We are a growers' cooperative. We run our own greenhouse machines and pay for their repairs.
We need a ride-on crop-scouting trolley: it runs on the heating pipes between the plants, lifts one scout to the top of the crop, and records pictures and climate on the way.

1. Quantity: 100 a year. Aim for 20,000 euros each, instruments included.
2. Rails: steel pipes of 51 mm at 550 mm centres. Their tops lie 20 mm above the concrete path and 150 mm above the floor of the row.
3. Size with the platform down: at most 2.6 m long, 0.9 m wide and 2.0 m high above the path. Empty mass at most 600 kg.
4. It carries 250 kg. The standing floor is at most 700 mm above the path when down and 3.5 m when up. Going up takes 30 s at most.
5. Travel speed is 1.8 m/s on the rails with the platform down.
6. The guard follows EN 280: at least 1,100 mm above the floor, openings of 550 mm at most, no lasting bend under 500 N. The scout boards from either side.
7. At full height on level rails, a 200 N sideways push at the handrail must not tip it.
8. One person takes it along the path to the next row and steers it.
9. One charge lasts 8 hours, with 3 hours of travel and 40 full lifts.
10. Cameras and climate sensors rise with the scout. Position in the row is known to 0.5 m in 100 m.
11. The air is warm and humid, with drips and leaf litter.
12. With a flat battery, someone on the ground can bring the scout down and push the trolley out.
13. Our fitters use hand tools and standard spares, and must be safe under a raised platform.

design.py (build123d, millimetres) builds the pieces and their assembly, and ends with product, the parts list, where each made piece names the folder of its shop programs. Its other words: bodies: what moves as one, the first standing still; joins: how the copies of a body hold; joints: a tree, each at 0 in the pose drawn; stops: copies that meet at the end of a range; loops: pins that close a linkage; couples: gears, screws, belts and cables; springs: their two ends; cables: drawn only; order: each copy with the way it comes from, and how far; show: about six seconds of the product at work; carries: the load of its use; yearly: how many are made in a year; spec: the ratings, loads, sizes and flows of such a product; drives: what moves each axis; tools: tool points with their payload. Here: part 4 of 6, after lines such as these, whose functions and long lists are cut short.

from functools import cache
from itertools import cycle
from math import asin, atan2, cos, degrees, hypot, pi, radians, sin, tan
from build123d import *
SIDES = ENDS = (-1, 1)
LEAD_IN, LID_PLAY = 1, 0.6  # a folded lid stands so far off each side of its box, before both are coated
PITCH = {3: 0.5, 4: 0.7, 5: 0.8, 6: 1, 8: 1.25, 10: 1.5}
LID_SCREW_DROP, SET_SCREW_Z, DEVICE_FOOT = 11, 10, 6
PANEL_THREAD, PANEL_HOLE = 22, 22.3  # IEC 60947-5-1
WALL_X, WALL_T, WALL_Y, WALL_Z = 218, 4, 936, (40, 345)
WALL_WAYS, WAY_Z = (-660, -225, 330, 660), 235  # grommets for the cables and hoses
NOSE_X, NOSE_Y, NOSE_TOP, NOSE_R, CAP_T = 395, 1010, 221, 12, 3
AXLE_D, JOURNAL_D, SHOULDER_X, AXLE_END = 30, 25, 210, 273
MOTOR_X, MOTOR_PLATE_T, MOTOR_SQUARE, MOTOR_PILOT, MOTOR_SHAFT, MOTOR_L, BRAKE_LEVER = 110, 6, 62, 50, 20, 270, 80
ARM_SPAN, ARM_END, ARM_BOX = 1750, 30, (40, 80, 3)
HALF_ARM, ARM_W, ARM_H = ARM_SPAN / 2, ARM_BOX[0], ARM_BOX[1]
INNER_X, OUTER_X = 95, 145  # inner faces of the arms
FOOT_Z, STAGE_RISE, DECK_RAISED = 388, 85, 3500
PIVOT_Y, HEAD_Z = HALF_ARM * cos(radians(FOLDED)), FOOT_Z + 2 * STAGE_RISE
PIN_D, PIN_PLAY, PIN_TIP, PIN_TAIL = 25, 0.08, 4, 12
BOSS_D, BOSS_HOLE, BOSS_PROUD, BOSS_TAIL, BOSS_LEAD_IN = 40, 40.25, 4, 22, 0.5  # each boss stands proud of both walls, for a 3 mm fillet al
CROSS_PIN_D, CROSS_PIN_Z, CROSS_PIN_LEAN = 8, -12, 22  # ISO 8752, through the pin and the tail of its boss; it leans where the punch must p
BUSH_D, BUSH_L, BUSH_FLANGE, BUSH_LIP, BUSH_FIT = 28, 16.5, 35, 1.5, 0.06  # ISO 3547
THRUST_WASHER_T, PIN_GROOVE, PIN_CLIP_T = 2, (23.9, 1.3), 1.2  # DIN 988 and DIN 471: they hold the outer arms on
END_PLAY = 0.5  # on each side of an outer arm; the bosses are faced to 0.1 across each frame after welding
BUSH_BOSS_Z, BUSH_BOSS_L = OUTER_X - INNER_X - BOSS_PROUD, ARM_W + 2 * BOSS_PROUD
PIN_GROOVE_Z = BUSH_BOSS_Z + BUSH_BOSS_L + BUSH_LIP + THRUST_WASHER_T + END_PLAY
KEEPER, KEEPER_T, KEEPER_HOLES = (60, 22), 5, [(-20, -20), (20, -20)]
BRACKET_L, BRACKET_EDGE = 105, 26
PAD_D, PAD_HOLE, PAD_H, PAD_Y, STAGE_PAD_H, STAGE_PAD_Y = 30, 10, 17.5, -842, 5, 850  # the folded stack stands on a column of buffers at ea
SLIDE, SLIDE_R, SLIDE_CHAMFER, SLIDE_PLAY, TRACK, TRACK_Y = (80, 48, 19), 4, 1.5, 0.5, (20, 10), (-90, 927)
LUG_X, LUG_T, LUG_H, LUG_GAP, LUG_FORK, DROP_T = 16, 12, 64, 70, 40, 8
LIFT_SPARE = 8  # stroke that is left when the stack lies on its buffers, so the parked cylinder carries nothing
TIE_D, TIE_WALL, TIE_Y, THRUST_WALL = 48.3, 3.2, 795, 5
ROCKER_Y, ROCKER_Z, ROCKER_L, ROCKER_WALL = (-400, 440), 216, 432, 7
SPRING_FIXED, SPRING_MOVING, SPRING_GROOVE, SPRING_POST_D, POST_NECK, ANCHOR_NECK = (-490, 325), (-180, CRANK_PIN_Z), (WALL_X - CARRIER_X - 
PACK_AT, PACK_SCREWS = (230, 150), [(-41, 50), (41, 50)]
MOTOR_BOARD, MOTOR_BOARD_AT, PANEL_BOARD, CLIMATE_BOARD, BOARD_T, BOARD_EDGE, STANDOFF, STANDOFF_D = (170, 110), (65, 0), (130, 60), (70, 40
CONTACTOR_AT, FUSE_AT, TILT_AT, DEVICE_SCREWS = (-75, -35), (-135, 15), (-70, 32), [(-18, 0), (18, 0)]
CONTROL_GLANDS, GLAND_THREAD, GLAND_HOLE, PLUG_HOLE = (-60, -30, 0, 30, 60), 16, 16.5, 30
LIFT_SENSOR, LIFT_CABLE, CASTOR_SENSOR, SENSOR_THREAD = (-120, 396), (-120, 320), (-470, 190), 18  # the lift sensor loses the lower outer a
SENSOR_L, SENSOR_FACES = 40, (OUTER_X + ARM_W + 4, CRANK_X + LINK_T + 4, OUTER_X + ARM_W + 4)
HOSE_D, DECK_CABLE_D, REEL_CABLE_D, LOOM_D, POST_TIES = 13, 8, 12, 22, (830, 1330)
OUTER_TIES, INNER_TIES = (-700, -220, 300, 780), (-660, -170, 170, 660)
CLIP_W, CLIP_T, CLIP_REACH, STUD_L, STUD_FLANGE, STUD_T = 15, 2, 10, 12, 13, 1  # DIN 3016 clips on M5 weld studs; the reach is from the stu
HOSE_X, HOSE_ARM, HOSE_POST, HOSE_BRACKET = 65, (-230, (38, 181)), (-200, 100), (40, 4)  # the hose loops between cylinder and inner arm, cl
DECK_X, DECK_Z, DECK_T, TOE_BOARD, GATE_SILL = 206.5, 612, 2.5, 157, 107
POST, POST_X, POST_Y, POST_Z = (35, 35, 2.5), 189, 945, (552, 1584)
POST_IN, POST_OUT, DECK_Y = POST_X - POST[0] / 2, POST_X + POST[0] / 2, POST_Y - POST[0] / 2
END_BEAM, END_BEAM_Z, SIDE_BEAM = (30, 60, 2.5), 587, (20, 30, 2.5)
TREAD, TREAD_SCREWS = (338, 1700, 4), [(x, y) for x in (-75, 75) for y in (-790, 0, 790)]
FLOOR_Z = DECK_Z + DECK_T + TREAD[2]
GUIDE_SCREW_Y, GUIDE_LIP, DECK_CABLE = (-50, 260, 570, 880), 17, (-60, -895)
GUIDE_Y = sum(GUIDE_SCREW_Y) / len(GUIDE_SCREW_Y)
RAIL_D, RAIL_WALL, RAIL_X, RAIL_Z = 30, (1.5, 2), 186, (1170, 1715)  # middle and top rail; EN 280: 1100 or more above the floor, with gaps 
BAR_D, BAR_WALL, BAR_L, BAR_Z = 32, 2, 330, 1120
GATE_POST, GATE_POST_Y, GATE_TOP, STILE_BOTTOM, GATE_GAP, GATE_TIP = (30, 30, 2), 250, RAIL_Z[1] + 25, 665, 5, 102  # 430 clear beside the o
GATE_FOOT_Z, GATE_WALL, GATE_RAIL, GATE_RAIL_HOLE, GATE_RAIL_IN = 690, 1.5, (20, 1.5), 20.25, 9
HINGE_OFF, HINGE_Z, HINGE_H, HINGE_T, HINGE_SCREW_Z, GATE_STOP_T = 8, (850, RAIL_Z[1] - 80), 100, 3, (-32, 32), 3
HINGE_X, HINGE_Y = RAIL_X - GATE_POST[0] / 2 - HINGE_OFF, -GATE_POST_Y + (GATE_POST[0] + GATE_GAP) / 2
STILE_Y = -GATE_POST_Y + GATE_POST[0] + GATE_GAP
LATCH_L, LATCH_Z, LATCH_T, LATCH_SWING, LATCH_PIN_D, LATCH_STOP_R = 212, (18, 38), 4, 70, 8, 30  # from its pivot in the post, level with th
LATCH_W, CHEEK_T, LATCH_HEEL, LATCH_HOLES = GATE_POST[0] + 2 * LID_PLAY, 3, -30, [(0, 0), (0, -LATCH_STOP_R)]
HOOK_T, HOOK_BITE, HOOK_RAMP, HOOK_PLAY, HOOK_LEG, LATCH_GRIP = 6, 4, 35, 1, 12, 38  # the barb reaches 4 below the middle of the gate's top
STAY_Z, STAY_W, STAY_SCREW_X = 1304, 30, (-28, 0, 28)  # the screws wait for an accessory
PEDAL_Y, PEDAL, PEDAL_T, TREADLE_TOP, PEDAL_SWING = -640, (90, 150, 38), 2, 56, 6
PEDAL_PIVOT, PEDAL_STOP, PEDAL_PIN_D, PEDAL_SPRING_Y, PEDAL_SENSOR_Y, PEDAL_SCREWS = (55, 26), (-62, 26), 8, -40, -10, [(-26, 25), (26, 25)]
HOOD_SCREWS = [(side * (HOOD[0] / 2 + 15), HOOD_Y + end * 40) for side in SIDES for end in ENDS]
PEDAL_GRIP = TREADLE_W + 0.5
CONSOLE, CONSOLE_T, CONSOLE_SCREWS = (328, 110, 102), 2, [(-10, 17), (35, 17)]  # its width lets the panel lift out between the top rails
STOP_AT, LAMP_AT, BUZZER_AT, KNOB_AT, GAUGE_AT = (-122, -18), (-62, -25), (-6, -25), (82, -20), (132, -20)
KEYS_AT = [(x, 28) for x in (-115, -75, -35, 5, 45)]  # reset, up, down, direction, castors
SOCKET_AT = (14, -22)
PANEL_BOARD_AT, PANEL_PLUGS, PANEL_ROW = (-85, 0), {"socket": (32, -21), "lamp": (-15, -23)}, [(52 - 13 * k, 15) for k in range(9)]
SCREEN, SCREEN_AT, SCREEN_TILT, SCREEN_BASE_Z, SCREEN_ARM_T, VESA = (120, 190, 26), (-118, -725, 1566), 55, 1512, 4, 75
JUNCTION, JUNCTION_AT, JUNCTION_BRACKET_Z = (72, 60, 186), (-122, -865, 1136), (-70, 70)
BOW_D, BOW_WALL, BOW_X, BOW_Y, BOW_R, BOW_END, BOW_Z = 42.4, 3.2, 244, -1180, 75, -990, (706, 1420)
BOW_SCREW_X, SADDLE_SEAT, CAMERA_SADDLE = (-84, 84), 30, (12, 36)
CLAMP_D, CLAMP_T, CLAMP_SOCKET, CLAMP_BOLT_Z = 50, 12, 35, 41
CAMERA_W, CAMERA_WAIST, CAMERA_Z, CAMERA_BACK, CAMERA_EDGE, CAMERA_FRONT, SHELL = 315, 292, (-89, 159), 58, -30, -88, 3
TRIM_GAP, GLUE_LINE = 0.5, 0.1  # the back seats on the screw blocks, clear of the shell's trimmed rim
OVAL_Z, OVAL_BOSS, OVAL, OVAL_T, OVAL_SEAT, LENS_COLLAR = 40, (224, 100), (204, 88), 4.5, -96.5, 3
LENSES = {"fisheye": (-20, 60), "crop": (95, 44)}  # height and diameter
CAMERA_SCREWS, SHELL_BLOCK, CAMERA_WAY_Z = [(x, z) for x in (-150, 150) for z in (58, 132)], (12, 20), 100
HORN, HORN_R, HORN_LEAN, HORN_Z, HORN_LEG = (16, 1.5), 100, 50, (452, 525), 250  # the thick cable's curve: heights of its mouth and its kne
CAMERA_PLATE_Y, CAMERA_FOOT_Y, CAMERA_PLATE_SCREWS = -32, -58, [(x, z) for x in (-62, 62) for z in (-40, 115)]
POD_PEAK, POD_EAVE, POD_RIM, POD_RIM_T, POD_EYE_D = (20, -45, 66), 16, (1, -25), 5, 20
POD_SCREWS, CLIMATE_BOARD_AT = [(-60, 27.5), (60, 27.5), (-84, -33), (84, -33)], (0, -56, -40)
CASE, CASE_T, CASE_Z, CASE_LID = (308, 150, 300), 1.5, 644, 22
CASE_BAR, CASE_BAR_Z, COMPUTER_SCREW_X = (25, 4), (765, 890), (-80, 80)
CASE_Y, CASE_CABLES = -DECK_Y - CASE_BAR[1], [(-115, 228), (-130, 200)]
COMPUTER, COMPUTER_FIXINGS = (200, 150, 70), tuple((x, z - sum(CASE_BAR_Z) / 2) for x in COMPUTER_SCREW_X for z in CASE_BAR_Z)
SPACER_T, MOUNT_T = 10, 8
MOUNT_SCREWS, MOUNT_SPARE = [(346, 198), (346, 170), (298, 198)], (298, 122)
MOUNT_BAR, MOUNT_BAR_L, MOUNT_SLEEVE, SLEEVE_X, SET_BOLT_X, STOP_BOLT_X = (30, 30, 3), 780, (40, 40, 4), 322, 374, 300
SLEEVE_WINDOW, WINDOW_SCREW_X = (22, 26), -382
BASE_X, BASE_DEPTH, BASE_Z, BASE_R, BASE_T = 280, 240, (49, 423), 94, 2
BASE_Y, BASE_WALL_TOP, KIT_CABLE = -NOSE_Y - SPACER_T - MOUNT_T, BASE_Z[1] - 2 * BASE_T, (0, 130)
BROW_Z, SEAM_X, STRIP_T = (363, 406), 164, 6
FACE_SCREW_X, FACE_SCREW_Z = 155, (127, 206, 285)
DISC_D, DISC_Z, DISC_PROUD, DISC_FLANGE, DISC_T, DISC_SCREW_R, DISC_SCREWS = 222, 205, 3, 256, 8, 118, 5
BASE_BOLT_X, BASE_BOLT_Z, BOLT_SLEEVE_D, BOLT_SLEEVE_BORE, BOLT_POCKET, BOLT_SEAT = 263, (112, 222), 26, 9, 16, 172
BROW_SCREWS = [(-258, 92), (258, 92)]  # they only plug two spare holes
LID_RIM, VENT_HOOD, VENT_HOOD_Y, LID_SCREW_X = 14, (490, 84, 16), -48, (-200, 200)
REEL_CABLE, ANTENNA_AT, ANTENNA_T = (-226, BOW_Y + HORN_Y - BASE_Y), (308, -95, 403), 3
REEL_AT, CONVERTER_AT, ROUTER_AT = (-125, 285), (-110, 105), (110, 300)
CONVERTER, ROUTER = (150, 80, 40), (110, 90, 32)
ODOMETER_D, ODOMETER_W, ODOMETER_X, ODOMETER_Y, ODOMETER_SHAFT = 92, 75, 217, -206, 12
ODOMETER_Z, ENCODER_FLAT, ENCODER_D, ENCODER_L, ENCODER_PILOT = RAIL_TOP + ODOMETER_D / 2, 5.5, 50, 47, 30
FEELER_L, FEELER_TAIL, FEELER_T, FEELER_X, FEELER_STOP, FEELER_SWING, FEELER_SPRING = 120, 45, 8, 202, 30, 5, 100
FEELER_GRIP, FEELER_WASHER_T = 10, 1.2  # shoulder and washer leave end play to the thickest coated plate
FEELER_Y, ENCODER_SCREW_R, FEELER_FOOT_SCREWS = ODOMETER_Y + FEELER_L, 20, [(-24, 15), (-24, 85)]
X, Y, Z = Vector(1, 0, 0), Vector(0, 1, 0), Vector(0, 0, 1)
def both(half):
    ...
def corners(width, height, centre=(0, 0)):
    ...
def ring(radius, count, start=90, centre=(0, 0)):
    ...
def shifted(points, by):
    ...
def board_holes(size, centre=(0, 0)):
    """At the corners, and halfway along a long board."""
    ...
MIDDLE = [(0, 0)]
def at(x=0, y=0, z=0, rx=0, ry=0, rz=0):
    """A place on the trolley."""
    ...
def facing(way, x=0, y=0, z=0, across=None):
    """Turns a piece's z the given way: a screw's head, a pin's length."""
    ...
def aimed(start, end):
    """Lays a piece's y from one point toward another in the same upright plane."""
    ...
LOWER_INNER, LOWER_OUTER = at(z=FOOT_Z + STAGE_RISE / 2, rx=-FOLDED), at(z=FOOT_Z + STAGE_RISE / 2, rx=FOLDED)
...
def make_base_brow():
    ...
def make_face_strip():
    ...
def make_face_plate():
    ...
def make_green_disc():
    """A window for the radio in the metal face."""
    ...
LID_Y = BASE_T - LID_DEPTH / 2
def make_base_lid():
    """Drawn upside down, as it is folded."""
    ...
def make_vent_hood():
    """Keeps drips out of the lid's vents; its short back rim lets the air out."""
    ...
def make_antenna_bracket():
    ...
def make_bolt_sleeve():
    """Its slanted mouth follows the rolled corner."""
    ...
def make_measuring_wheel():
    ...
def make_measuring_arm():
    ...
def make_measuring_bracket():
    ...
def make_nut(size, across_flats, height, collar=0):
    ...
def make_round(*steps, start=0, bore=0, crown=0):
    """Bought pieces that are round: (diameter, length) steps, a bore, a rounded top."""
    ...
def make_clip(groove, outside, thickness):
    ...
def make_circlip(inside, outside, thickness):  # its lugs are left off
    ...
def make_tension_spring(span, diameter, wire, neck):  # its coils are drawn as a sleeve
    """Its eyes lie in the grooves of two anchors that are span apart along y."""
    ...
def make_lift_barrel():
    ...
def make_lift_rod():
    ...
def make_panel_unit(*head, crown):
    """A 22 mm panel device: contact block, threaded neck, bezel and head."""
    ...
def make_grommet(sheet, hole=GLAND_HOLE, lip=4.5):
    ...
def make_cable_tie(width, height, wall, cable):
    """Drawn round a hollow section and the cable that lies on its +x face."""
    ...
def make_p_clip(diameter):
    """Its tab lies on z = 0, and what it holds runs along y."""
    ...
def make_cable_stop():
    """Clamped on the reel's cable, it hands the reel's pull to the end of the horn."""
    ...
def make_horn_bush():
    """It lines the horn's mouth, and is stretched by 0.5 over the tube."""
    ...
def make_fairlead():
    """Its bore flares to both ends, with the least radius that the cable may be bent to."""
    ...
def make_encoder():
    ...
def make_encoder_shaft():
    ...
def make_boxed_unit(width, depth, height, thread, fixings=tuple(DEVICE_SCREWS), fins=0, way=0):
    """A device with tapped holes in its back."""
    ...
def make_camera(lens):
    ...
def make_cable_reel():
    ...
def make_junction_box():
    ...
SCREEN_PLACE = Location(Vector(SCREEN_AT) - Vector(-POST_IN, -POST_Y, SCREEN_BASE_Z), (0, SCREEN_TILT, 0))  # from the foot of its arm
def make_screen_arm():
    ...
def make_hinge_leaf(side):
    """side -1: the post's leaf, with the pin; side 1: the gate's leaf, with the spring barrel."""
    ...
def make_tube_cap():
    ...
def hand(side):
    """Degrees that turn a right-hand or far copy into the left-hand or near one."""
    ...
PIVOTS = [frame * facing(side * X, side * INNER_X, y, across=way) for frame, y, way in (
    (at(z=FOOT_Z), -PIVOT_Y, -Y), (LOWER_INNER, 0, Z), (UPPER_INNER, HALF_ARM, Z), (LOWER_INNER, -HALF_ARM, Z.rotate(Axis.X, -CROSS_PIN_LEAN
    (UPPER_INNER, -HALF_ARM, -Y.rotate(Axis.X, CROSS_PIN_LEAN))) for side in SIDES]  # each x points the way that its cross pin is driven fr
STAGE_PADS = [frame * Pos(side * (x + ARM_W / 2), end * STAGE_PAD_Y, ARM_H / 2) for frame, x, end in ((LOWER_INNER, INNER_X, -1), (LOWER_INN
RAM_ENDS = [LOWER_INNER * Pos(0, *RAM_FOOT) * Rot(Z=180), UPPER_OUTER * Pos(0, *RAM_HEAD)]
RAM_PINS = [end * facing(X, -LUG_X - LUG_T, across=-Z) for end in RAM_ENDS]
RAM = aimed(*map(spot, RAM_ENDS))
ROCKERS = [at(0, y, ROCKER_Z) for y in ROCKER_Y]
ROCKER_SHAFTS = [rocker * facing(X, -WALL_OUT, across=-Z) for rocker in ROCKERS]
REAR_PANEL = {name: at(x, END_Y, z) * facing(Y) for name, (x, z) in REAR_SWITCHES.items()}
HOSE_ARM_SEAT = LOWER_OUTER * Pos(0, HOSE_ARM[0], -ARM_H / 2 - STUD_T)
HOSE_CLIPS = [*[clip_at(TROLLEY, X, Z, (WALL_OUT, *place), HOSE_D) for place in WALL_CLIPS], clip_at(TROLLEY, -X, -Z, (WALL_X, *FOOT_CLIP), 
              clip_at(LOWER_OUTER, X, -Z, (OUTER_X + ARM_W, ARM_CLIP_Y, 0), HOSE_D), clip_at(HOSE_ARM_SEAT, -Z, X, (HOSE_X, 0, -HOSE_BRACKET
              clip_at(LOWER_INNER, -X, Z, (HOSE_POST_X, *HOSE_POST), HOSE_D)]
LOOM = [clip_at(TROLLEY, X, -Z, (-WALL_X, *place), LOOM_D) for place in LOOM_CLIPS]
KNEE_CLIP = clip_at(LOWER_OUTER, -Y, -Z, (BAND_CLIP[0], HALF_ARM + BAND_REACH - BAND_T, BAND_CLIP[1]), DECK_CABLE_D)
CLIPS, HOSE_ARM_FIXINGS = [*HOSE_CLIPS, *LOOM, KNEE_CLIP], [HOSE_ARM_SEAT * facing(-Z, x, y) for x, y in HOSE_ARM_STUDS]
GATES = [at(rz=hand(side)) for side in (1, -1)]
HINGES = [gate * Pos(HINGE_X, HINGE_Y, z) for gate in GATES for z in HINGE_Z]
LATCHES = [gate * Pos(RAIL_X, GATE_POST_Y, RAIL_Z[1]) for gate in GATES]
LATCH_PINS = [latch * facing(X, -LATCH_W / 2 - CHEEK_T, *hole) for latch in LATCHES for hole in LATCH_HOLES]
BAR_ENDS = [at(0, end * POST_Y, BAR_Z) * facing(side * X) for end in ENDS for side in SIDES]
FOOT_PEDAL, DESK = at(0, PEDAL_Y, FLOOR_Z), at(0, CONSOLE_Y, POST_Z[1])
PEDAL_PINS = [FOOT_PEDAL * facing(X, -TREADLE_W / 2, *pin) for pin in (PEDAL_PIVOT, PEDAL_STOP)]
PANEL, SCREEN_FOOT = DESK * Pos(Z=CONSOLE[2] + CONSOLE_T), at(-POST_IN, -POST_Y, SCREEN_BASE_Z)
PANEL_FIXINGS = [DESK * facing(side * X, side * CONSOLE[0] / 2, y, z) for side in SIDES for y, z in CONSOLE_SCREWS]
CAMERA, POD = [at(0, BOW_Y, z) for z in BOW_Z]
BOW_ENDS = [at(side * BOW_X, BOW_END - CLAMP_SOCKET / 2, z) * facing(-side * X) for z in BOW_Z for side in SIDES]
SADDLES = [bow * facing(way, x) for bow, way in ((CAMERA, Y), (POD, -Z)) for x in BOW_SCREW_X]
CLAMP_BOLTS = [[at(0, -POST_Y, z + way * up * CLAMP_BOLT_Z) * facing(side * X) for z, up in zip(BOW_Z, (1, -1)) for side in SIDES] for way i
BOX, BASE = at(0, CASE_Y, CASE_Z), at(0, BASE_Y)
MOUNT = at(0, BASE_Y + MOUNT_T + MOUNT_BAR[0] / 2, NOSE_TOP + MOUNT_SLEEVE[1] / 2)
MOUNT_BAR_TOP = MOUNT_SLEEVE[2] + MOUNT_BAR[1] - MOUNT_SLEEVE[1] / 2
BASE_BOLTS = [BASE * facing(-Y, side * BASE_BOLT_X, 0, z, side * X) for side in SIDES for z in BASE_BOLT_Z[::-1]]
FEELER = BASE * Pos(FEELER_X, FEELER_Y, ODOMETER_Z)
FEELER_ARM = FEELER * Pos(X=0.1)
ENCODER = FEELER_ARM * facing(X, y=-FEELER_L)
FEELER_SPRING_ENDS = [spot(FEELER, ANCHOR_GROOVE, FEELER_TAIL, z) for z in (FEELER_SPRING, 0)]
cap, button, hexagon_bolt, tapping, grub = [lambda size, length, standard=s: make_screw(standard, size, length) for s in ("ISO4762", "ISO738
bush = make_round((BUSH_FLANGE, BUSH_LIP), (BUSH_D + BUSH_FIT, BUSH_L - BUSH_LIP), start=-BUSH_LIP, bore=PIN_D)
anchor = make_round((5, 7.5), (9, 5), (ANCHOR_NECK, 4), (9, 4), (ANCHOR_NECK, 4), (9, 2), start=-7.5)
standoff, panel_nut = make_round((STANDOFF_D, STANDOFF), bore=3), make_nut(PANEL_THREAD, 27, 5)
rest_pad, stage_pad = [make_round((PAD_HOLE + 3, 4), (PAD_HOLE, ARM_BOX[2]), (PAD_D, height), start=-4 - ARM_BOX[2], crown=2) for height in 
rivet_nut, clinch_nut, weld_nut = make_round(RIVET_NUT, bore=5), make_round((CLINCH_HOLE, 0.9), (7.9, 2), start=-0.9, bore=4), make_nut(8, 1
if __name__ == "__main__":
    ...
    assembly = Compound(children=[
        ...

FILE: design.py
        *[at(side * WALL_X, y, WAY_Z) * facing(side * X) * make_grommet(WALL_T, PLUG_HOLE, 1.5) for side in SIDES for y in WALL_WAYS[side > 0:]],  # Wall grommet
        REAR_PANEL["isolator"] * make_panel_unit((36, 14), (14, 26), crown=3),  # Isolator-1
        REAR_PANEL["stop"] * make_panel_unit((20, 14), (26, 14), crown=5),  # Emergency stop-1
        REAR_PANEL["charging"] * make_panel_unit((27, 12), crown=2),  # Charging socket-1

        REAR_PANEL["lowering"] * make_panel_unit((10, 20), (36, 14), crown=5),  # Lowering knob-1
        REAR_PANEL["lift"] * make_panel_unit((24, 10), (8, 22), crown=3),  # Ground key-1
        REAR_PANEL["reset"] * make_panel_unit((24, 4), crown=2),  # Ground reset-1
        REAR_PANEL["brake"] * make_panel_unit((10, 20), (36, 14), crown=5),  # Brake knob-1
        *[switch * facing(-Z, z=-WALL_T) * panel_nut for switch in REAR_PANEL.values()],  # Panel nut

        *[at(side * (INNER_X + ARM_W / 2), -PIVOT_Y, FOOT_Z) * make_pivot_bracket() for side in SIDES],  # Pivot bracket
        *[at(side * (OUTER_X + ARM_W / 2), -PIVOT_Y, HEAD_Z, rx=180) * make_pivot_bracket() for side in SIDES],  # Pivot bracket
        *[at(side * (INNER_X + ARM_W / 2), PAD_Y, FOOT_Z + BRACKET_EDGE) * rest_pad for side in SIDES],  # Rest pad
        *[place * stage_pad for place in STAGE_PADS],  # Stage pad
        *[frame * Pos(X=side * (INNER_X + ARM_W / 2)) * make_inner_arm() for frame in (LOWER_INNER, UPPER_INNER) for side in SIDES],  # Inner arm
        *[frame * Location((side * (OUTER_X + ARM_W / 2), 0, 0), (0, 0, hand(knee))) * make_outer_arm() for frame, knee in ((LOWER_OUTER, 1), (UPPER_OUTER, -1)) for side in SIDES],  # Outer arm
        *[frame * Pos(Y=y) * make_arm_tie() for frame in (LOWER_INNER, UPPER_INNER) for y in both(TIE_Y)],  # Arm tie
        LOWER_OUTER * Pos(Y=HALF_ARM) * make_scissor_band(),  # Scissor band-1
        UPPER_OUTER * Rot(Z=180) * Pos(Y=HALF_ARM) * make_scissor_band(),  # Scissor band-2
        *[LOWER_INNER * Pos(X=side * (INNER_X - DROP_T / 2)) * make_drop_plate() for side in SIDES],  # Drop plate
        RAM_ENDS[0] * Pos(Y=LUG_GAP + ARM_H / 2) * make_lower_thrust_beam(),  # Lower thrust beam-1
        RAM_ENDS[1] * Pos(Y=LUG_GAP + ARM_H / 2) * make_upper_thrust_beam(),  # Upper thrust beam-1
        *[end * Pos(X=side * (LUG_X + LUG_T / 2)) * make_cylinder_lug() for end in RAM_ENDS for side in SIDES],  # Cylinder lug
        *[pivot * make_pin_boss() for pivot in PIVOTS],  # Pin boss
        *[pivot * Pos(Z=BUSH_BOSS_Z) * make_bush_boss() for pivot in PIVOTS],  # Bush boss
        *[pivot * facing(-end * Z, z=BUSH_BOSS_Z + (1 + end) * BUSH_BOSS_L / 2) * bush for pivot in PIVOTS for end in ENDS],  # Pivot bush
        *[rocker * facing(-side * X, side * ROCKER_L / 2) * bush for rocker in ROCKERS for side in SIDES],  # Rocker bush
        *[pivot * make_pivot_pin() for pivot in PIVOTS],  # Pivot pin
        *[pivot * facing(X, -BOSS_D / 2, 0, CROSS_PIN_Z) * make_round((CROSS_PIN_D, BOSS_D), bore=5) for pivot in PIVOTS],  # Cross pin
        *[pivot * Pos(Z=PIN_GROOVE_Z - END_PLAY - THRUST_WASHER_T) * make_round((BUSH_FLANGE, THRUST_WASHER_T), bore=PIN_D) for pivot in PIVOTS],  # Thrust washer
        *[pivot * Pos(Z=PIN_GROOVE_Z + PIN_GROOVE[1] - PIN_CLIP_T) * make_circlip(PIN_GROOVE[0], PIN_D + 5, PIN_CLIP_T) for pivot in PIVOTS],  # Pivot circlip
        *[pin * make_cylinder_pin() for pin in RAM_PINS],  # Cylinder pin
        *[pin * make_keeper() for pin in RAM_PINS + ROCKER_SHAFTS],  # Keeper
        *[pin * facing(-Z, -z, y, -KEEPER_T) * cap(5, 16) for pin in RAM_PINS + ROCKER_SHAFTS for y, z in KEEPER_HOLES],  # Keeper screw
        *[pin * Pos(-z, y) * rivet_nut for pin in ROCKER_SHAFTS for y, z in KEEPER_HOLES],  # Keeper nut
        *[LOWER_INNER * facing(side * X, side * INNER_X, HALF_ARM) * make_lower_stub() for side in SIDES],  # Lower stub
        *[UPPER_OUTER * facing(side * X, side * OUTER_X, HALF_ARM) * make_upper_stub() for side in SIDES],  # Upper stub
        *[at(side * (x - SLIDE_PLAY), PIVOT_Y, z) * facing(side * X) * make_slide_block() for x, z in ((WALL_X, FOOT_Z), (DECK_X, HEAD_Z)) for side in SIDES],  # Slide block
        RAM * make_lift_barrel(),  # Lift cylinder-1
        RAM * make_lift_rod(),  # Lift rod-1
        HOSE_ARM_SEAT * make_hose_arm(),  # Hose arm-1
        LOWER_INNER * Pos(Y=HOSE_POST[0]) * make_hose_post(),  # Hose post-1
        *[clip * make_p_clip(HOSE_D) for clip in HOSE_CLIPS],  # Hose clip
        *[clip * make_p_clip(LOOM_D) for clip in LOOM],  # Loom clip
        KNEE_CLIP * make_p_clip(DECK_CABLE_D),  # Cable clip-1
        *[stud * make_round((STUD_FLANGE, STUD_T), (5, STUD_L), start=-STUD_T) for stud in CLIPS + HOSE_ARM_FIXINGS],  # Weld stud
        *[stud * Pos(Z=grip) * make_nut(5, 8, 4.7, 1.5) for studs, grip in ((CLIPS, CLIP_T), (HOSE_ARM_FIXINGS, HOSE_BRACKET[1])) for stud in studs],  # Stud nut
        *[LOWER_OUTER * facing(Y, -OUTER_X - ARM_W / 2, y, across=-Z) * make_cable_tie(ARM_H, ARM_W, ARM_BOX[2], DECK_CABLE_D) for y in OUTER_TIES],  # Outer cable tie
        *[UPPER_INNER * facing(Y, INNER_X + ARM_W / 2, y, across=-X) * make_cable_tie(*ARM_BOX, DECK_CABLE_D) for y in INNER_TIES],  # Inner cable tie

        at(z=DECK_Z) * make_deck_tray(),  # Deck tray-1
        at(y=DECK_Y + END_BEAM[0] / 3) * make_toe_board(),  # Toe board-1
        at(z=DECK_Z + DECK_T) * make_tread_plate(),  # Tread plate-1
        *[at(x, y, FLOOR_Z) * button(5, 16) for x, y in TREAD_SCREWS],  # Tread screw
        *[at(x, y, DECK_Z + DECK_T) * facing(-Z) * rivet_nut for x, y in TREAD_SCREWS + shifted(PEDAL_SCREWS + HOOD_SCREWS, (0, PEDAL_Y))],  # Deck nut
        at(*DECK_CABLE, DECK_Z) * make_grommet(DECK_T, PLUG_HOLE, 1.5),  # Deck grommet-1
        *[at(side * (DECK_X - SIDE_BEAM[0] / 2), 0, DECK_Z - SIDE_BEAM[1] / 2, ry=hand(side)) * make_side_beam() for side in SIDES],  # Side beam
        *[at(side * DECK_X, GUIDE_Y, DECK_Z, rz=hand(side)) * make_slide_guide() for side in SIDES],  # Slide guide
        *[at(side * (DECK_X + DECK_T), y, DECK_Z - SIDE_BEAM[1] / 2) * facing(side * X) * button(5, 12) for side in SIDES for y in GUIDE_SCREW_Y],  # Guide screw
        *[at(side * DECK_X, y, DECK_Z - SIDE_BEAM[1] / 2) * facing(-side * X) * rivet_nut for side in SIDES for y in GUIDE_SCREW_Y],  # Guide nut
        *[at(0, end * (DECK_Y + END_BEAM[0] / 2), END_BEAM_Z) * make_end_beam() for end in ENDS],  # End beam
        *[at(side * POST_X, -POST_Y, rz=hand(-side)) * make_near_post() for side in SIDES],  # Near post
        *[at(side * POST_X, POST_Y) * make_far_post() for side in SIDES],  # Far post
        *[at(side * POST_X, end * POST_Y, POST_Z[1]) * make_post_cap() for end in ENDS for side in SIDES],  # Post cap
        *[bolt * Pos(Z=POST_IN) * make_crush_tube() for bolt in CLAMP_BOLTS[0] + CLAMP_BOLTS[1] + BAR_ENDS],  # Crush tube
        *[at(side * POST_X, -POST_Y, z, rz=90) * make_cable_tie(*POST, DECK_CABLE_D) for z in POST_TIES for side in SIDES],  # Cable tie
        *[at(0, end * POST_Y, POST_Z[1]) * make_hoop() for end in ENDS],  # Hoop
        *[at(0, end * POST_Y, POST_Z[1]) * make_name_plate() for end in ENDS],  # Name plate
        *[gate * Pos(RAIL_X, -GATE_POST_Y) * make_gate_post() for gate in GATES],  # Gate post
        *[gate * Pos(RAIL_X, GATE_POST_Y) * make_latch_post() for gate in GATES],  # Latch post
        *[gate * Pos(RAIL_X + GATE_POST[0] / 2, y, DECK_Z) * make_post_packer() for y in both(GATE_POST_Y) for gate in GATES],  # Post packer
        *[at(side * RAIL_X, 0, RAIL_Z[0], rz=hand(end)) * make_side_rail() for end in ENDS for side in SIDES],  # Side rail
        *[at(side * RAIL_X, 0, RAIL_Z[1], ry=hand(side * end) - side * COPE_LEAN, rz=hand(end)) * make_top_rail() for end in ENDS for side in SIDES],  # Top rail
        *[gate * Pos(RAIL_X + GATE_POST[0] / 2, 0, GATE_FOOT_Z) * make_gate_stop() for gate in GATES],  # Gate stop
        *[gate * Pos(RAIL_X, STILE_Y) * make_gate_stile() for gate in GATES],  # Gate stile
        *[gate * Pos(RAIL_X, STILE_Y) * make_gate_loop() for gate in GATES],  # Gate loop
        *[gate * Pos(RAIL_X, STILE_Y, RAIL_Z[0]) * make_gate_rail() for gate in GATES],  # Gate rail
        *[gate * Pos(RAIL_X, y, GATE_TOP) * make_tube_cap() for y in (STILE_Y, *both(GATE_POST_Y)) for gate in GATES],  # Tube cap
        *[hinge * make_hinge_leaf(-1) for hinge in HINGES],  # Post leaf
        *[hinge * make_hinge_leaf(1) for hinge in HINGES],  # Gate leaf
        *[hinge * facing(-X, HINGE_OFF - HINGE_T, y - HINGE_Y, z) * button(5, 16) for y in (-GATE_POST_Y, STILE_Y) for hinge in HINGES for z in HINGE_SCREW_Z],  # Hinge screw
        *[hinge * facing(X, HINGE_OFF, y - HINGE_Y, z) * rivet_nut for y in (-GATE_POST_Y, STILE_Y) for hinge in HINGES for z in HINGE_SCREW_Z],  # Hinge nut
        *[latch * make_gate_latch() for latch in LATCHES],  # Gate latch
        *[latch * Pos(X=x) * make_latch_cheek() for latch in LATCHES for x in both((LATCH_W + CHEEK_T) / 2)],  # Latch cheek
        *[latch * Pos(Y=-LATCH_L) * make_latch_hook() for latch in LATCHES],  # Latch hook
        *[pin * make_latch_pin() for pin in LATCH_PINS],  # Latch pin
        *[pin * Pos(Z=LATCH_GRIP) * make_clip(6, 12, 0.7) for pin in LATCH_PINS],  # Latch clip
        *[at(0, end * POST_Y, BAR_Z) * make_cross_bar() for end in ENDS],  # Cross bar
        *[end * Pos(Z=BAR_L / 2) * make_bar_plug() for end in BAR_ENDS],  # Bar plug
        *[end * Pos(Z=POST_OUT) * button(8, 50) for end in BAR_ENDS],  # Bar screw
        at(0, -POST_Y, STAY_Z) * make_stay(),  # Stay-1
        *[at(x, -POST_Y, STAY_Z) * button(4, 6) for x in STAY_SCREW_X],  # Stay screw
        at(POST_X, -DECK_Y, POST_Z[1]) * make_tool_holder(),  # Tool holder-1
        FOOT_PEDAL * make_pedal_base(),  # Pedal base-1
        FOOT_PEDAL * make_treadle(),  # Treadle-1
        FOOT_PEDAL * make_pedal_hood(),  # Pedal hood-1
        *[FOOT_PEDAL * facing(way, 0, PEDAL_SPRING_Y, z) * make_spring_peg() for way, z in ((Z, PEDAL_T), (-Z, TREADLE_TOP - PEDAL_T))],  # Spring peg
        FOOT_PEDAL * Pos(0, PEDAL_SPRING_Y, PEDAL_T) * make_pedal_spring(),  # Pedal spring-1
        *[pin * make_pedal_pin() for pin in PEDAL_PINS],  # Pedal pin
        *[pin * Pos(Z=PEDAL_GRIP) * make_clip(6, 12, 0.7) for pin in PEDAL_PINS],  # Pedal clip
        *[FOOT_PEDAL * Pos(x, y, PEDAL_T) * button(5, 16) for x, y in PEDAL_SCREWS + HOOD_SCREWS],  # Pedal screw
        FOOT_PEDAL * Pos(0, PEDAL_SENSOR_Y, PEDAL_T) * make_boxed_unit(48, 22, 42, 4),  # Pedal sensor-1
        *[FOOT_PEDAL * facing(-Z, x, y + PEDAL_SENSOR_Y) * button(4, 8) for x, y in DEVICE_SCREWS],  # Device screw

        DESK * make_console_shell(),  # Console shell-1
        DESK * make_console_panel(),  # Console panel-1
        DESK * Pos(Z=CONSOLE[2]) * make_console_gasket(),  # Console gasket-1
        *[fixing * Pos(Z=LID_PLAY + CONSOLE_T) * button(4, 8) for fixing in PANEL_FIXINGS],  # Console screw
        *[DESK * Pos(x, y) * standoff for x, y in board_holes(PANEL_BOARD, PANEL_BOARD_AT)],  # Standoff
        DESK * Pos(*PANEL_BOARD_AT, STANDOFF) * make_panel_board(),  # Panel board-1
        *[DESK * Pos(x, y, STANDOFF + BOARD_T) * button(3, 6) for x, y in board_holes(PANEL_BOARD, PANEL_BOARD_AT)],  # Board screw
        DESK * facing(-Z, *SOCKET_AT) * make_boxed_unit(52, 34, 28, 4, way=20),  # Console socket-1
        *[DESK * Pos(x, y, CONSOLE_T) * button(4, 8) for x, y in shifted(DEVICE_SCREWS, SOCKET_AT)],  # Device screw
        PANEL * Pos(*STOP_AT) * make_panel_unit((20, 14), (26, 14), crown=5),  # Emergency stop-2
        PANEL * Pos(*BUZZER_AT) * make_panel_unit((30, 8), crown=7),  # Buzzer-1
        PANEL * Pos(*KNOB_AT) * make_panel_unit((28, 18), (36, 26), crown=11),  # Speed knob-1
        PANEL * Pos(*GAUGE_AT) * make_panel_unit((50, 7), crown=6),  # Gauge-1
        *[PANEL * Pos(x, y) * make_panel_unit((24, 4), crown=2) for x, y in KEYS_AT],  # Push button
        *[PANEL * facing(-Z, x, y, -CONSOLE_T) * panel_nut for x, y in (STOP_AT, BUZZER_AT, KNOB_AT, GAUGE_AT, *KEYS_AT)],  # Panel nut
        PANEL * Pos(*LAMP_AT) * make_round((6, 14), (10, 4), (5, 8), start=-14, crown=2),  # Lamp-1
        PANEL * facing(-Z, *LAMP_AT, -CONSOLE_T) * make_nut(6, 10, 3),  # Lamp nut-1

        *[at(0, CASE_Y, z) * make_case_bar() for z in CASE_BAR_Z],  # Case bar
        BOX * make_case_wrap(),  # Case wrap-1
        BOX * make_case_back(),  # Case back-1
        BOX * Location((0, -CASE[1] / 2 - LID_PLAY, CASE[2] + 2 * CASE_T), (0, 180, 0)) * make_case_lid(),  # Case lid-1
        *[BOX * facing(Y, x, CASE_T, CASE[2] - LID_SCREW_DROP) * tapping(3.5, 9.5) for x in COMPUTER_SCREW_X],  # Case lid screw
        BOX * facing(Y, CASE_CABLES[1][0], -CASE_T, CASE_CABLES[1][1]) * make_grommet(CASE_T),  # Case grommet-1
        *[BOX * facing(Y, x, -CASE[1], z) * make_grommet(CASE_T, PLUG_HOLE) for x, z in ((0, BOW_Z[0] + CAMERA_WAY_Z - CASE_Z), CASE_CABLES[0])],  # Plug grommet
        at(0, CASE_Y - CASE_T, sum(CASE_BAR_Z) / 2) * facing(-Y) * make_boxed_unit(*COMPUTER, 5, COMPUTER_FIXINGS, fins=15),  # Computer-1
        *[at(x, -DECK_Y, z) * facing(Y) * button(5, 12) for x in COMPUTER_SCREW_X for z in CASE_BAR_Z],  # Computer screw
        at(*JUNCTION_AT) * make_junction_box(),  # Junction box-1
        *[at(-POST_IN, -POST_Y, z) * make_junction_bracket() for z in POST_FIXINGS[:2]],  # Junction bracket
        *[at(*JUNCTION_AT) * facing(Y, 0, JUNCTION[1] / 2 + WALL_T, z) * button(5, 12) for z in JUNCTION_BRACKET_Z],  # Junction screw
        *[at(WALL_T - POST_IN, -POST_Y, z) * facing(X) * button(5, 16) for z in POST_FIXINGS],  # Post screw
        *[at(-POST_IN, -POST_Y, z) * facing(-X) * rivet_nut for z in POST_FIXINGS],  # Post nut
        SCREEN_FOOT * make_screen_arm(),  # Screen arm-1
        SCREEN_FOOT * SCREEN_PLACE * make_boxed_unit(*SCREEN, 4, tuple(corners(VESA, VESA))),  # Screen-1
        *[SCREEN_FOOT * SCREEN_PLACE * facing(-Z, u, v, -SCREEN_ARM_T) * button(4, 10) for u, v in corners(VESA, VESA)],  # Screen screw

        *[bow * make_bow() for bow in (CAMERA, POD)],  # Bow
        *[at(side * POST_OUT, -POST_Y, z, ry=hand(side)) * make_bow_clamp() for z in BOW_Z for side in SIDES],  # Bow clamp
        *[fixing * facing(-Z, z=BOW_D / 2 - 0.3) * rivet_nut for fixing in BOW_ENDS + SADDLES],  # Bow nut
        *[end * Pos(Z=CLAMP_D / 2 + 1) * button(5, 16) for end in BOW_ENDS],  # Socket screw
        *[bolt * Pos(Z=POST_OUT + CLAMP_T) * make_round((8, 60), (16, 6), (24, 38), start=-60, crown=10) for bolt in CLAMP_BOLTS[0]],  # Clamp knob
        *[bolt * Pos(Z=POST_OUT + CLAMP_T) * button(8, 60) for bolt in CLAMP_BOLTS[1]],  # Clamp screw
        *[bolt * facing(-Z, z=POST_IN) * make_nut(8, 13, 6.8, 2.4) for bolts in CLAMP_BOLTS for bolt in bolts],  # Clamp nut
        CAMERA * make_camera_housing(),  # Camera housing-1
        *[CAMERA * Location((x, CAMERA_BACK - SHELL_BLOCK[1] / 2, z), (0, 180 * (x < 0), 0)) * make_shell_block() for x, z in CAMERA_SCREWS],  # Shell block
        *[CAMERA * Location((x, CAMERA_FOOT_Y, z), (0, 180 * (x < 0), 0)) * make_plate_block() for x, z in CAMERA_PLATE_SCREWS],  # Plate block
        CAMERA * make_camera_back(),  # Camera back-1
        CAMERA * facing(Y, 0, CAMERA_BACK, CAMERA_WAY_Z) * make_grommet(SHELL, PLUG_HOLE, 3),  # Camera grommet-1
        *[CAMERA * Pos(X=x) * make_camera_saddle() for x in BOW_SCREW_X],  # Camera saddle
        *[saddle * Pos(Z=CAMERA_BACK + SHELL) * cap(5, 50) for saddle in SADDLES[:2]],  # Camera bolt
        CAMERA * make_cable_horn(),  # Cable horn-1
        CAMERA * Pos(HORN_PATH[0]) * make_horn_bush(),  # Horn bush-1
        CAMERA * HORN_SEAT * make_horn_foot(),  # Horn foot-1
        *[CAMERA * facing(Y, x, CAMERA_BACK + SHELL, z) * button(5, 8) for x, z in HORN_HOLES],  # Horn screw

        CAMERA * HORN_AXIS.location * Pos(Z=HORN_LEG + 10.1) * make_cable_stop(),  # Cable stop-1
        CAMERA * Pos(Y=OVAL_SEAT - GLUE_LINE) * make_camera_insert(),  # Camera insert-1
        CAMERA * Pos(Y=CAMERA_PLATE_Y) * make_camera_plate(),  # Camera plate-1
        CAMERA * facing(-Y, 0, CAMERA_PLATE_Y, LENSES["fisheye"][0]) * make_camera(LENSES["fisheye"][1]),  # Fisheye camera-1
        CAMERA * facing(-Y, 0, CAMERA_PLATE_Y, LENSES["crop"][0]) * make_camera(LENSES["crop"][1]),  # Crop camera-1
        *[CAMERA * facing(Y, x, CAMERA_PLATE_Y + BASE_T, z) * button(4, 8) for z, _ in LENSES.values() for x, _ in DEVICE_SCREWS],  # Device screw
        *[CAMERA * facing(Y, x, CAMERA_FOOT_Y + BASE_T, z) * tapping(3.5, 13) for x, z in CAMERA_PLATE_SCREWS],  # Shell screw
        *[CAMERA * facing(Y, x, CAMERA_BACK + SHELL, z) * tapping(3.5, 13) for x, z in CAMERA_SCREWS],  # Shell screw
        *[saddle * Pos(Z=SADDLE_SEAT) * button(5, 16) for saddle in SADDLES[2:]],  # Saddle screw
        POD * make_pod_hood(),  # Pod hood-1
        POD * make_pod_cage(),  # Pod cage-1
        *[POD * facing(-Z, x, y, POD_RIM[1] - POD_RIM_T) * tapping(3.5, 13) for x, y in POD_SCREWS],  # Shell screw
        *[POD * eye * make_round((POD_EYE_D, 14), (36, 3), (20, 6), start=-14, crown=5.5) for eye in POD_EYES],  # Pod eye
        POD * POD_DOME * make_round((POD_EYE_D, 14), (36, 14), start=-14, crown=13),  # Light sensor-1
        POD * Pos(*CLIMATE_BOARD_AT) * make_climate_board(),  # Climate board-1
        *[POD * Pos(x, y, CLIMATE_BOARD_AT[2] + BOARD_T) * tapping(2.9, 9.5) for x, y in board_holes(CLIMATE_BOARD, CLIMATE_BOARD_AT)],  # Climate board screw

        *[BASE * Location((0, MOUNT_T / 2, 0), (0, 0, hand(side))) * make_mount_plate() for side in SIDES],  # Mount plate
        *[BASE * Location((0, MOUNT_T + SPACER_T / 2, 0), (0, 0, hand(side))) * make_mount_spacer() for side in SIDES],  # Mount spacer
        *[BASE * facing(-Y, side * x, 0, z) * button(8, 30) for side in SIDES for x, z in MOUNT_SCREWS],  # Mount screw
        *[at(side * x, WALL_T - NOSE_Y, z) * facing(Y) * weld_nut for side in SIDES for x, z in MOUNT_SCREWS],  # Mount nut
        *[MOUNT * Pos(x, 0, MOUNT_SLEEVE[1] / 2) * weld_nut for x in both(SET_BOLT_X)],  # Mount nut
        MOUNT * Pos(Z=MOUNT_BAR_TOP - MOUNT_BAR[1] / 2) * make_mount_bar(),  # Mount bar-1
        *[MOUNT * Location((side * SET_BOLT_X, 0, 0), (0, 0, hand(side))) * make_mount_sleeve() for side in SIDES],  # Mount sleeve
        *[MOUNT * Pos(X=side * (NOSE_X + KEEPER_T / 2)) * make_mount_jaw() for side in SIDES],  # Mount jaw
        *[MOUNT * Pos(x, 0, MOUNT_BAR_TOP + 16) * hexagon_bolt(8, 16) for x in both(SET_BOLT_X)],  # Set bolt
        *[MOUNT * Pos(x, 0, MOUNT_BAR_TOP) * cap(5, 16) for x in both(STOP_BOLT_X)],  # Stop bolt
        MOUNT * facing(-Y, WINDOW_SCREW_X, -MOUNT_BAR[0] / 2, MOUNT_BAR_TOP - MOUNT_BAR[1] / 2) * button(6, 10),  # Window screw-1
        *[MOUNT * facing(-Z, x, 0, MOUNT_BAR_TOP) * rivet_nut for x in both(STOP_BOLT_X)],  # Stop nut
        BASE * make_base_tray(),  # Base tray-1
        BASE * make_left_base_corner(),  # Left base corner-1
        BASE * make_right_base_corner(),  # Right base corner-1
        BASE * BROW.location * make_base_brow(),  # Base brow-1
        *[BASE * Location((side * FACE_SCREW_X, BASE_T + STRIP_T / 2 - BASE_DEPTH, 0), (0, 0, hand(side))) * make_face_strip() for side in SIDES],  # Face strip
        BASE * Pos(Y=-BASE_DEPTH) * make_face_plate(),  # Face plate-1
        BASE * facing(-Y, 0, BASE_T - BASE_DEPTH, DISC_Z) * make_green_disc(),  # Green disc-1
        *[BASE * facing(-Y, x, -BASE_DEPTH, z) * button(4, 10) for x, z in ring(DISC_SCREW_R, DISC_SCREWS, centre=(0, DISC_Z))],  # Disc screw
        *[BASE * facing(-Y, x, -BASE_DEPTH, z) * button(4, 8) for x in both(FACE_SCREW_X) for z in FACE_SCREW_Z],  # Face screw
        *[BASE * BROW.location * Pos(x, y, BASE_T) * tapping(3.5, 9.5) for x, y in BROW_SCREWS],  # Brow screw
        BASE * Location((0, LID_Y, BASE_Z[1]), (0, 180, 0)) * make_base_lid(),  # Base lid-1
        BASE * Location((0, VENT_HOOD_Y, BASE_Z[1] + VENT_HOOD[2]), (0, 180, 0)) * make_vent_hood(),  # Vent hood-1
        BASE * Pos(*REEL_CABLE, BASE_Z[1]) * make_fairlead(),  # Fairlead-1
        BASE * facing(-Z, *REEL_CABLE, BASE_Z[1] - BASE_T) * panel_nut,  # Panel nut-17
        BASE * facing(-Y, KIT_CABLE[0], 0, KIT_CABLE[1]) * make_grommet(BASE_T),  # Grommet-1
        *[BASE * facing(Y, x, BASE_T, BASE_WALL_TOP - LID_SCREW_DROP) * tapping(3.5, 9.5) for x in LID_SCREW_X],  # Base lid screw
        *[bolt * Pos(Z=BASE_T) * make_bolt_sleeve() for bolt in BASE_BOLTS[:3]],  # Bolt sleeve
        *[bolt * Pos(Z=BOLT_SEAT) * cap(8, 180) for bolt in BASE_BOLTS[:3]],  # Long base bolt
        BASE_BOLTS[3] * Pos(Z=BASE_T) * cap(8, 12),  # Short base bolt-1
        BASE * facing(-Y, REEL_AT[0], -BASE_T, REEL_AT[1]) * make_cable_reel(),  # Cable reel-1
        BASE * facing(-Y, CONVERTER_AT[0], -BASE_T, CONVERTER_AT[1]) * make_boxed_unit(*CONVERTER, 5, fins=11),  # Converter-1
        BASE * facing(-Y, ROUTER_AT[0], -BASE_T, ROUTER_AT[1]) * make_boxed_unit(*ROUTER, 5),  # Router-1
        *[BASE * facing(Y, x, 0, z) * button(5, 10) for device in BASE_DEVICES for x, z in shifted(DEVICE_SCREWS, device)],  # Base device screw
        BASE * Pos(BASE_X, *ANTENNA_AT[1:]) * make_antenna_bracket(),  # Antenna bracket-1
        *[BASE * facing(X, BASE_X + ANTENNA_T, y, z) * tapping(3.5, 9.5) for y, z in ANTENNA_SCREWS],  # Antenna screw
        BASE * Pos(*ANTENNA_AT) * make_round((10, 9), (20, 20), start=-9, crown=4),  # Antenna-1
        BASE * Pos(*ANTENNA_AT) * facing(-Z, z=-ANTENNA_T) * make_nut(10, 16, 5),  # Antenna nut-1
        BASE * facing(X, BASE_X - BASE_T, *ANTENNA_CABLE) * make_round((10, 1.5), (ANTENNA_HOLE, BASE_T), (10, 1.5), start=-1.5, bore=4.5),  # Antenna grommet-1
        FEELER * make_measuring_bracket(),  # Measuring bracket-1
        *[FEELER * facing(Y, x, -FEELER_Y, z) * button(5, 8) for x, z in FEELER_FOOT_SCREWS],  # Bracket screw
        FEELER_ARM * make_measuring_arm(),  # Measuring arm-1
        FEELER * facing(X) * make_round((8, 13), (9.96, FEELER_GRIP), (16, 7), start=-13, crown=1),  # Shoulder screw-1
        FEELER * facing(-X, FEELER_GRIP) * make_round((16, FEELER_WASHER_T), bore=10.1),  # Shoulder washer-1
        FEELER * facing(-X, -KEEPER_T) * make_nut(8, 13, 4),  # Shoulder nut-1
        FEELER * facing(X, y=-FEELER_STOP) * cap(5, 6),  # Arm stop screw-1
        *[place * anchor for place in (FEELER * facing(X, 0, FEELER_TAIL, FEELER_SPRING), FEELER_ARM * facing(X, FEELER_T, FEELER_TAIL))],  # Spring anchor
        aimed(*FEELER_SPRING_ENDS) * make_tension_spring(FEELER_SPRING, 13, 1.5, ANCHOR_NECK),  # Measuring spring-1
        ENCODER * make_encoder(),  # Encoder-1
        ENCODER * make_encoder_shaft(),  # Encoder shaft-1
        *[ENCODER * Pos(u, v, FEELER_T) * button(3, 12) for u, v in ring(ENCODER_SCREW_R, 3, 0)],  # Encoder screw
        BASE * facing(X, ODOMETER_X, ODOMETER_Y, ODOMETER_Z, -Z) * make_measuring_wheel(),  # Measuring wheel-1
        BASE * facing(-Z, ODOMETER_X + SET_SCREW_Z, ODOMETER_Y, ODOMETER_Z - ENCODER_FLAT - 10) * grub(5, 10),  # Wheel set screw-1
    ])


# ---------------------------------------------------------------- pieces
BLACK, CHASSIS_GREY, SLATE, YELLOW, BLUE, ZINC = "#28282b paint", "#3a3839 paint", "#4b5661 paint", "#f0b41c paint", "#0f80d8 paint", "zinc steel"
S235, S355, DC01, C45, ALLOY_STEEL, STAINLESS, ALUMINIUM, ALUMINIUM_BAR, ACETAL = "mild steel S235", "structural steel S355", "steel DC01", "steel C45", "alloy steel 42CrMo4", "stainless steel 304", "aluminium 5052-H32", "aluminium 6061-T6", "acetal (POM)"


def made(material, finish, names):
    return {name: {"folder": name.lower().replace(" ", "_"), "material": material, "finish": finish} for name in names.split(", ")}


def standard(size, names, **more):
    return {name: {"bought": size, **more} for name in names.split(", ")}


def unit(sold_as, finish, grams, threads=(), **more):
    return {"bought": sold_as, "finish": finish, "grams": grams, **({"threads": threads} if threads else {}), **more}


def thread(size, start, end, centres=MIDDLE, pitch=None, male=False):
    return [{"male": male, "d": size, "pitch": pitch or PITCH[size], "from": [u, v, start], "to": [u, v, end]} for u, v in centres]


def panel_unit(sold_as, finish, grams):
    return unit(sold_as, finish, grams, thread(PANEL_THREAD, 0, -14, pitch=1.5, male=True))


GEARMOTOR = "planetary gear motor 24 V 370 W 3000 rpm, gearbox 10:1, with spring-applied brake and its hand-release lever"
LIFT_CYLINDER, TRANSFER_CYLINDER = f"hydraulic cylinder 50/35 x {LIFT_STROKE + LIFT_SPARE:.0f}, 250 bar, with a hose-burst valve that shuts at 6 l/min", "hydraulic cylinder 32/20 x 79, 200 bar, with clevis ends and a 1.3 l/min flow regulator"
SWIVEL_CASTOR, FIXED_CASTOR = "swivel castor 80 x 36, heavy duty, cast nylon, 400 kg", "fixed castor 80 x 36, heavy duty, cast nylon, 400 kg"
SPRING_HINGE, SHAFT_ENCODER = "self-closing spring hinge 100 with 90 degree stop, stainless", "incremental encoder 50 mm, shaft 12, 1000 pulses, 12 V, IP65"
pieces = {
    **made(S235, CHASSIS_GREY, "Frame wall, Wall rib, Floor tube, Axle brace, End plate, Cross tube, Track bar, Upper track bar, Cover bearer, Battery tray, Strap pad, Motor plate, Anchor lug, Mount plate, Mount spacer"),
    **made(S235, BLACK, "Nose, Nose cap, Sensor skid, Deck tray, Toe board, Side beam, Slide guide, Name plate, Case bar, Junction bracket, Antenna bracket, Gate latch, Latch cheek, Latch hook, Cable horn, Horn foot"),
    **made(S355, BLACK, "End beam, Near post, Far post, Post cap, Crush tube, Hoop, Gate post, Latch post, Side rail, Gate stop, Stay, Tool holder"),
    **made(S235, YELLOW, "Cross bar, Bar plug, Hose arm, Hose post"),
    **made(S235, SLATE, "Mount bar, Mount sleeve, Mount jaw, Bow"),
    **made(S235, ZINC, "Keeper, Wheel washer, Bearing housing, Battery strap, Battery stop, Service prop, Measuring bracket"),
    **made(S355, ZINC, "Gate stile, Gate loop, Gate rail"),
    **made(S355, YELLOW, "Inner arm, Outer arm, Pivot bracket, Pin boss, Bush boss, Lower stub, Upper stub, Scissor band, Arm tie, Drop plate, Lower thrust beam, Upper thrust beam, Cylinder lug"),
    **made(S355, CHASSIS_GREY, "Rocker tube, Crank, Rocker lever, Carrier bar, Castor plate, Spring post, Prop pin"),
    **made(C45, ZINC, "Axle, Rail wheel, Rocker shaft, Crank pin"),
    **made(ALLOY_STEEL, ZINC, "Pivot pin, Cylinder pin"),  # bar as sold, quenched and tempered: 18 kN at the near knee bend a pin to 310 MPa
    **made(ALUMINIUM, CHASSIS_GREY, "Left hand cover, Right hand cover, Lower chain case, Upper chain case"),
    **made(DC01, BLACK, "Console shell, Console panel, Control box, Control lid"),
    **made(STAINLESS, "stainless steel", "Pedal base, Treadle, Pedal hood, Spring peg, Pedal spring"),
    **made(ALUMINIUM, "aluminium", "Tread plate, Camera plate, Camera saddle"),
    **made(ALUMINIUM, BLACK, "Measuring arm"),
    **made(ALUMINIUM, "#38454b paint", "Case wrap, Case back, Case lid"),
    **made(ALUMINIUM, BLUE, "Base tray, Left base corner, Right base corner, Base brow, Face strip, Face plate, Base lid, Vent hood, Camera back"),
    **made("aluminium A356", "#0e0e10 paint", "Bow clamp"),
    **made("ASA", "#0f80d8 plastic", "Camera housing, Shell block, Plate block"),
    **made("PA12", BLUE, "Pod hood"),
    **made("PA12", "#1f7a2c paint", "Pod cage"),
    **made("PA12", "#0e0e10 plastic", "Camera insert"),
    **made(ALUMINIUM_BAR, "#0e0e10 paint", "Bolt sleeve"),
    **made(ACETAL, "white plastic", "Slide block"),
    **made(ACETAL, "#17a83f plastic", "Green disc"),
    **made(ACETAL, "#f04416 plastic", "Measuring wheel"),
    **made("rubber EPDM", "black rubber", "Bumper"),
    **made("foam", "black rubber", "Console gasket, Control gasket, Battery liner"),
    **made("FR4", "green plastic", "Motor board, Panel board, Climate board"),
    **made(S235, BLACK, "Post packer"),
    **made(S355, BLACK, "Top rail"),
    **standard("BEARING 6205", "Bearing outer ring, Bearing inner ring"),
    **standard("ISO4762 M5x6", "Arm stop screw"),
    **standard("ISO4762 M5x16", "Keeper screw, Stop bolt"),
    **standard("ISO4762 M5x50", "Camera bolt"),
    **standard("ISO4762 M8x12", "Housing screw, Short base bolt"),
    **standard("ISO4762 M8x16", "Motor screw"),
    **standard("ISO4762 M8x180", "Long base bolt"),
    **standard("ISO4762 M10x20", "Pack screw"),
    **standard("ISO4762 M10x25", "Wheel screw"),
    **standard("ISO7380 M3x6", "Board screw"),
    **standard("ISO7380 M3x12", "Encoder screw"),
    **standard("ISO7380 M4x6", "Control box screw, Stay screw"),
    **standard("ISO7380 M4x8", "Device screw, Control lid screw, Console screw, Face screw", finish="stainless steel"),
    **standard("ISO7380 M4x10", "Screen screw, Disc screw", finish="stainless steel"),
    **standard("ISO7380 M5x8", "Bracket screw, Horn screw"),
    **standard("ISO7380 M5x10", "Base device screw"),
    **standard("ISO7380 M5x12", "Computer screw, Junction screw, Guide screw"),
    **standard("ISO7380 M5x16", "Cover screw, Saddle screw, Socket screw, Hinge screw, Tread screw, Pedal screw, Post screw"),
    **standard("ISO7380 M6x10", "Strap screw, Window screw"),
    **standard("ISO7380 M6x16", "Bumper screw", finish="blackened steel"),
    **standard("ISO7380 M8x12", "Castor screw, Battery stop screw"),
    **standard("ISO7380 M8x30", "Mount screw", finish="blackened steel"),
    **standard("ISO7380 M8x50", "Bar screw", finish="blackened steel"),
    **standard("ISO7380 M8x60", "Clamp screw", finish="blackened steel"),
    **standard("ISO4017 M8x16", "Set bolt"),
    **standard("ISO4026 M5x10", "Wheel set screw"),
    **standard("ISO4026 M6x6", "Sprocket screw"),
    **standard("ISO4035 M6", "Lamp nut"),
    **standard("ISO4035 M8", "Shoulder nut"),
    **standard("ISO10511 M4", "Device nut"),
    **standard("ISO7040 M5", "Stud nut"),
    **standard("ISO7040 M8", "Clamp nut"),
    **standard("ISO4035 M10x0.75", "Antenna nut"),
    **standard("TAPPING 2.9x9.5", "Climate board screw"),
    **standard("TAPPING 3.5x9.5", "Case lid screw, Base lid screw, Antenna screw, Brow screw, Guard screw"),
    **standard("TAPPING 3.5x13", "Shell screw"),
    **standard("STANDOFF M3x10", "Standoff"),
    **standard("STUD M4x15", "Device stud"),
    **standard("CLINCH M4", "Clinch nut"),
    **standard("GLAND M16", "Cable gland"),
    **standard("DIN6799 12", "Crank clip, Prop clip"),
    **standard("DIN6799 6", "Pedal clip, Latch clip"),
    "Cross pin": unit("spring pin ISO 8752 8 x 40", "blackened steel", 9, material="spring steel"),
    "Pipe": {"bought": "greenhouse heating pipe 51 x 2.25", "finish": "#d8d2c4 paint", "material": S235},
    "Pipe support": {"bought": "pipe-rail support, gauge 550", "finish": ZINC, "material": S235},
    "Pedal pin": unit("clevis pin 8 x 100 with DIN 6799 groove", "stainless steel", 40),
    "Latch pin": unit("clevis pin 8 x 42 with DIN 6799 groove", "stainless steel", 18),
    "Axle key": unit("parallel key DIN 6885 A 8 x 7 x 28", "steel", 12),
    "Motor key": unit("parallel key DIN 6885 A 6 x 6 x 25", "steel", 7),
    "Axle sprocket": unit("sprocket 10B-1, 13 teeth, bore 30", "steel", 340, [{"male": False, "d": 6, "pitch": 1, "from": [0, -25, SET_SCREW_Z], "to": [0, -AXLE_D / 2, SET_SCREW_Z]}]),
    "Motor sprocket": unit("sprocket 10B-1, 10 teeth, bore 20", "steel", 200, [{"male": False, "d": 6, "pitch": 1, "from": [0, -17.5, SET_SCREW_Z], "to": [0, -MOTOR_SHAFT / 2, SET_SCREW_Z]}]),
    "Chain": unit("roller chain 10B-1, 34 links", "blackened steel", 500),
    "Gearmotor": unit(GEARMOTOR, "dark grey paint", 7900, thread(8, 0, -14, corners(MOTOR_SQUARE, MOTOR_SQUARE))),
    "Gearmotor shaft": unit(GEARMOTOR, "steel", 210),
    "Lift cylinder": unit(LIFT_CYLINDER, BLACK, 6900),
    "Lift rod": unit(LIFT_CYLINDER, "chrome", 7400),
    "Transfer cylinder": unit(TRANSFER_CYLINDER, BLACK, 1000),
    "Transfer rod": unit(TRANSFER_CYLINDER, "chrome", 620),
    "Power pack": unit("hydraulic power pack 24 V 1200 W, 200 bar, 2.5 l tank, with start relay, relief and check valves, a proportional seat valve for lowering, a change-over valve, a 6 cm3 hand pump with its lever, "
                       "a self-closing hand-lowering valve for a pull cable, a 250 bar pressure sensor in the lift's port, and a pressure-compensated 3 l/min flow regulator in the return of both lowering valves", "dark grey paint", 14500,
                       [{"male": False, "d": 10, "pitch": 1.5, "from": [0, y, z], "to": [20, y, z]} for y, z in PACK_SCREWS]),
    "Battery": unit("lead-acid traction battery 12 V 118 Ah", "grey plastic", 37500),
    **{f"{use} bush": unit("flanged dry bush 25 x 28 x 16.5, PTFE on bronze", "bronze", 20) for use in ("Pivot", "Rocker")},
    **{f"{use} pad": unit(f"push-in buffer {PAD_D} x {height} for a {PAD_HOLE} hole, polyurethane rubber 90 Shore A", "black rubber", grams, material="rubber") for use, height, grams in (("Rest", PAD_H, 16), ("Stage", STAGE_PAD_H, 5))},
    "Swivel head": unit(SWIVEL_CASTOR, ZINC, 330),
    "Swivel fork": unit(SWIVEL_CASTOR, ZINC, 300),
    "Swivel wheel": unit(SWIVEL_CASTOR, "#d9cfae plastic", 220),
    "Fixed castor": unit(FIXED_CASTOR, ZINC, 400),
    "Fixed castor wheel": unit(FIXED_CASTOR, "#d9cfae plastic", 220),
    "Spring anchor": unit("grooved spring anchor M5 x 19", "stainless steel", 8, thread(5, 0, -7.5, male=True)),
    "Return spring": unit("extension spring 3.5 x 24, free length 305, 2.4 N/mm, initial tension 90 N", ZINC, 370),
    "Measuring spring": unit("extension spring 1.5 x 13, free length 70, 1 N/mm", "stainless steel", 18),
    "Contactor": unit("contactor 24 V 100 A", "black plastic", 250),
    "Fuse block": unit("fuse block with 80 A, 50 A, 10 A and 4 A fuses and a minus bar", "black plastic", 110),
    "Terminal fuse": unit("battery terminal clamp with 125 A and 30 A fuses, under an insulating cover", "red plastic", 140),
    "Terminal clamp": unit("battery terminal clamp in an insulating boot", "black plastic", 70),
    "Tilt sensor": unit("tilt sensor 5 V, two axes, 10 degrees", "black plastic", 40),
    "Proximity sensor": unit("inductive proximity sensor M18 x 1, 24 V, 8 mm, with angled lead", "nickel", 60, thread(SENSOR_THREAD, 0, SENSOR_L, pitch=1, male=True)),
    "Sensor nut": unit("lock nut M18 x 1", "nickel", 8, thread(SENSOR_THREAD, 0, 4, pitch=1)),
    "Path sensor": unit("photoelectric proximity sensor M30 x 1.5, 24 V, 10 to 80 mm", "#4a2c18 plastic", 120, thread(30, 0, -40, pitch=1.5, male=True)),
    "Pedal sensor": unit("inductive proximity sensor, block, 24 V, 8 mm", "black plastic", 60, thread(4, 0, 10, DEVICE_SCREWS)),
    "Isolator": panel_unit("battery isolator key switch 24 V 100 A", "red plastic", 90),
    "Emergency stop": panel_unit("emergency stop button 22 mm, 24 V 3 A, two break contacts", "#c8201c plastic", 45),
    "Charging socket": panel_unit("charging socket 22 mm, 24 V 25 A, with cap", "black plastic", 45),
    "Lowering knob": panel_unit("pull knob 22 mm with 0.9 m Bowden cable", "red plastic", 150),
    "Brake knob": panel_unit("turn-to-lock pull knob 22 mm with 0.3 m Bowden cable", "yellow plastic", 110),
    "Ground key": panel_unit("key switch 22 mm, up-off-down with spring return, 24 V, IP66", "black plastic", 60),
    "Ground reset": panel_unit("push button 22 mm, 24 V, IP66", "blue plastic", 25),
    "Deck socket": unit("circular socket M16 with keyed plug, 12 poles, 4 A, IP67", "nickel", 45, thread(GLAND_THREAD, 0, -8, pitch=1.5, male=True)),
    "Buzzer": panel_unit("buzzer 22 mm, 24 V", "black plastic", 25),
    "Speed knob": panel_unit("potentiometer 10k with knob, 22 mm, IP66", "#2c2e30 plastic", 50),
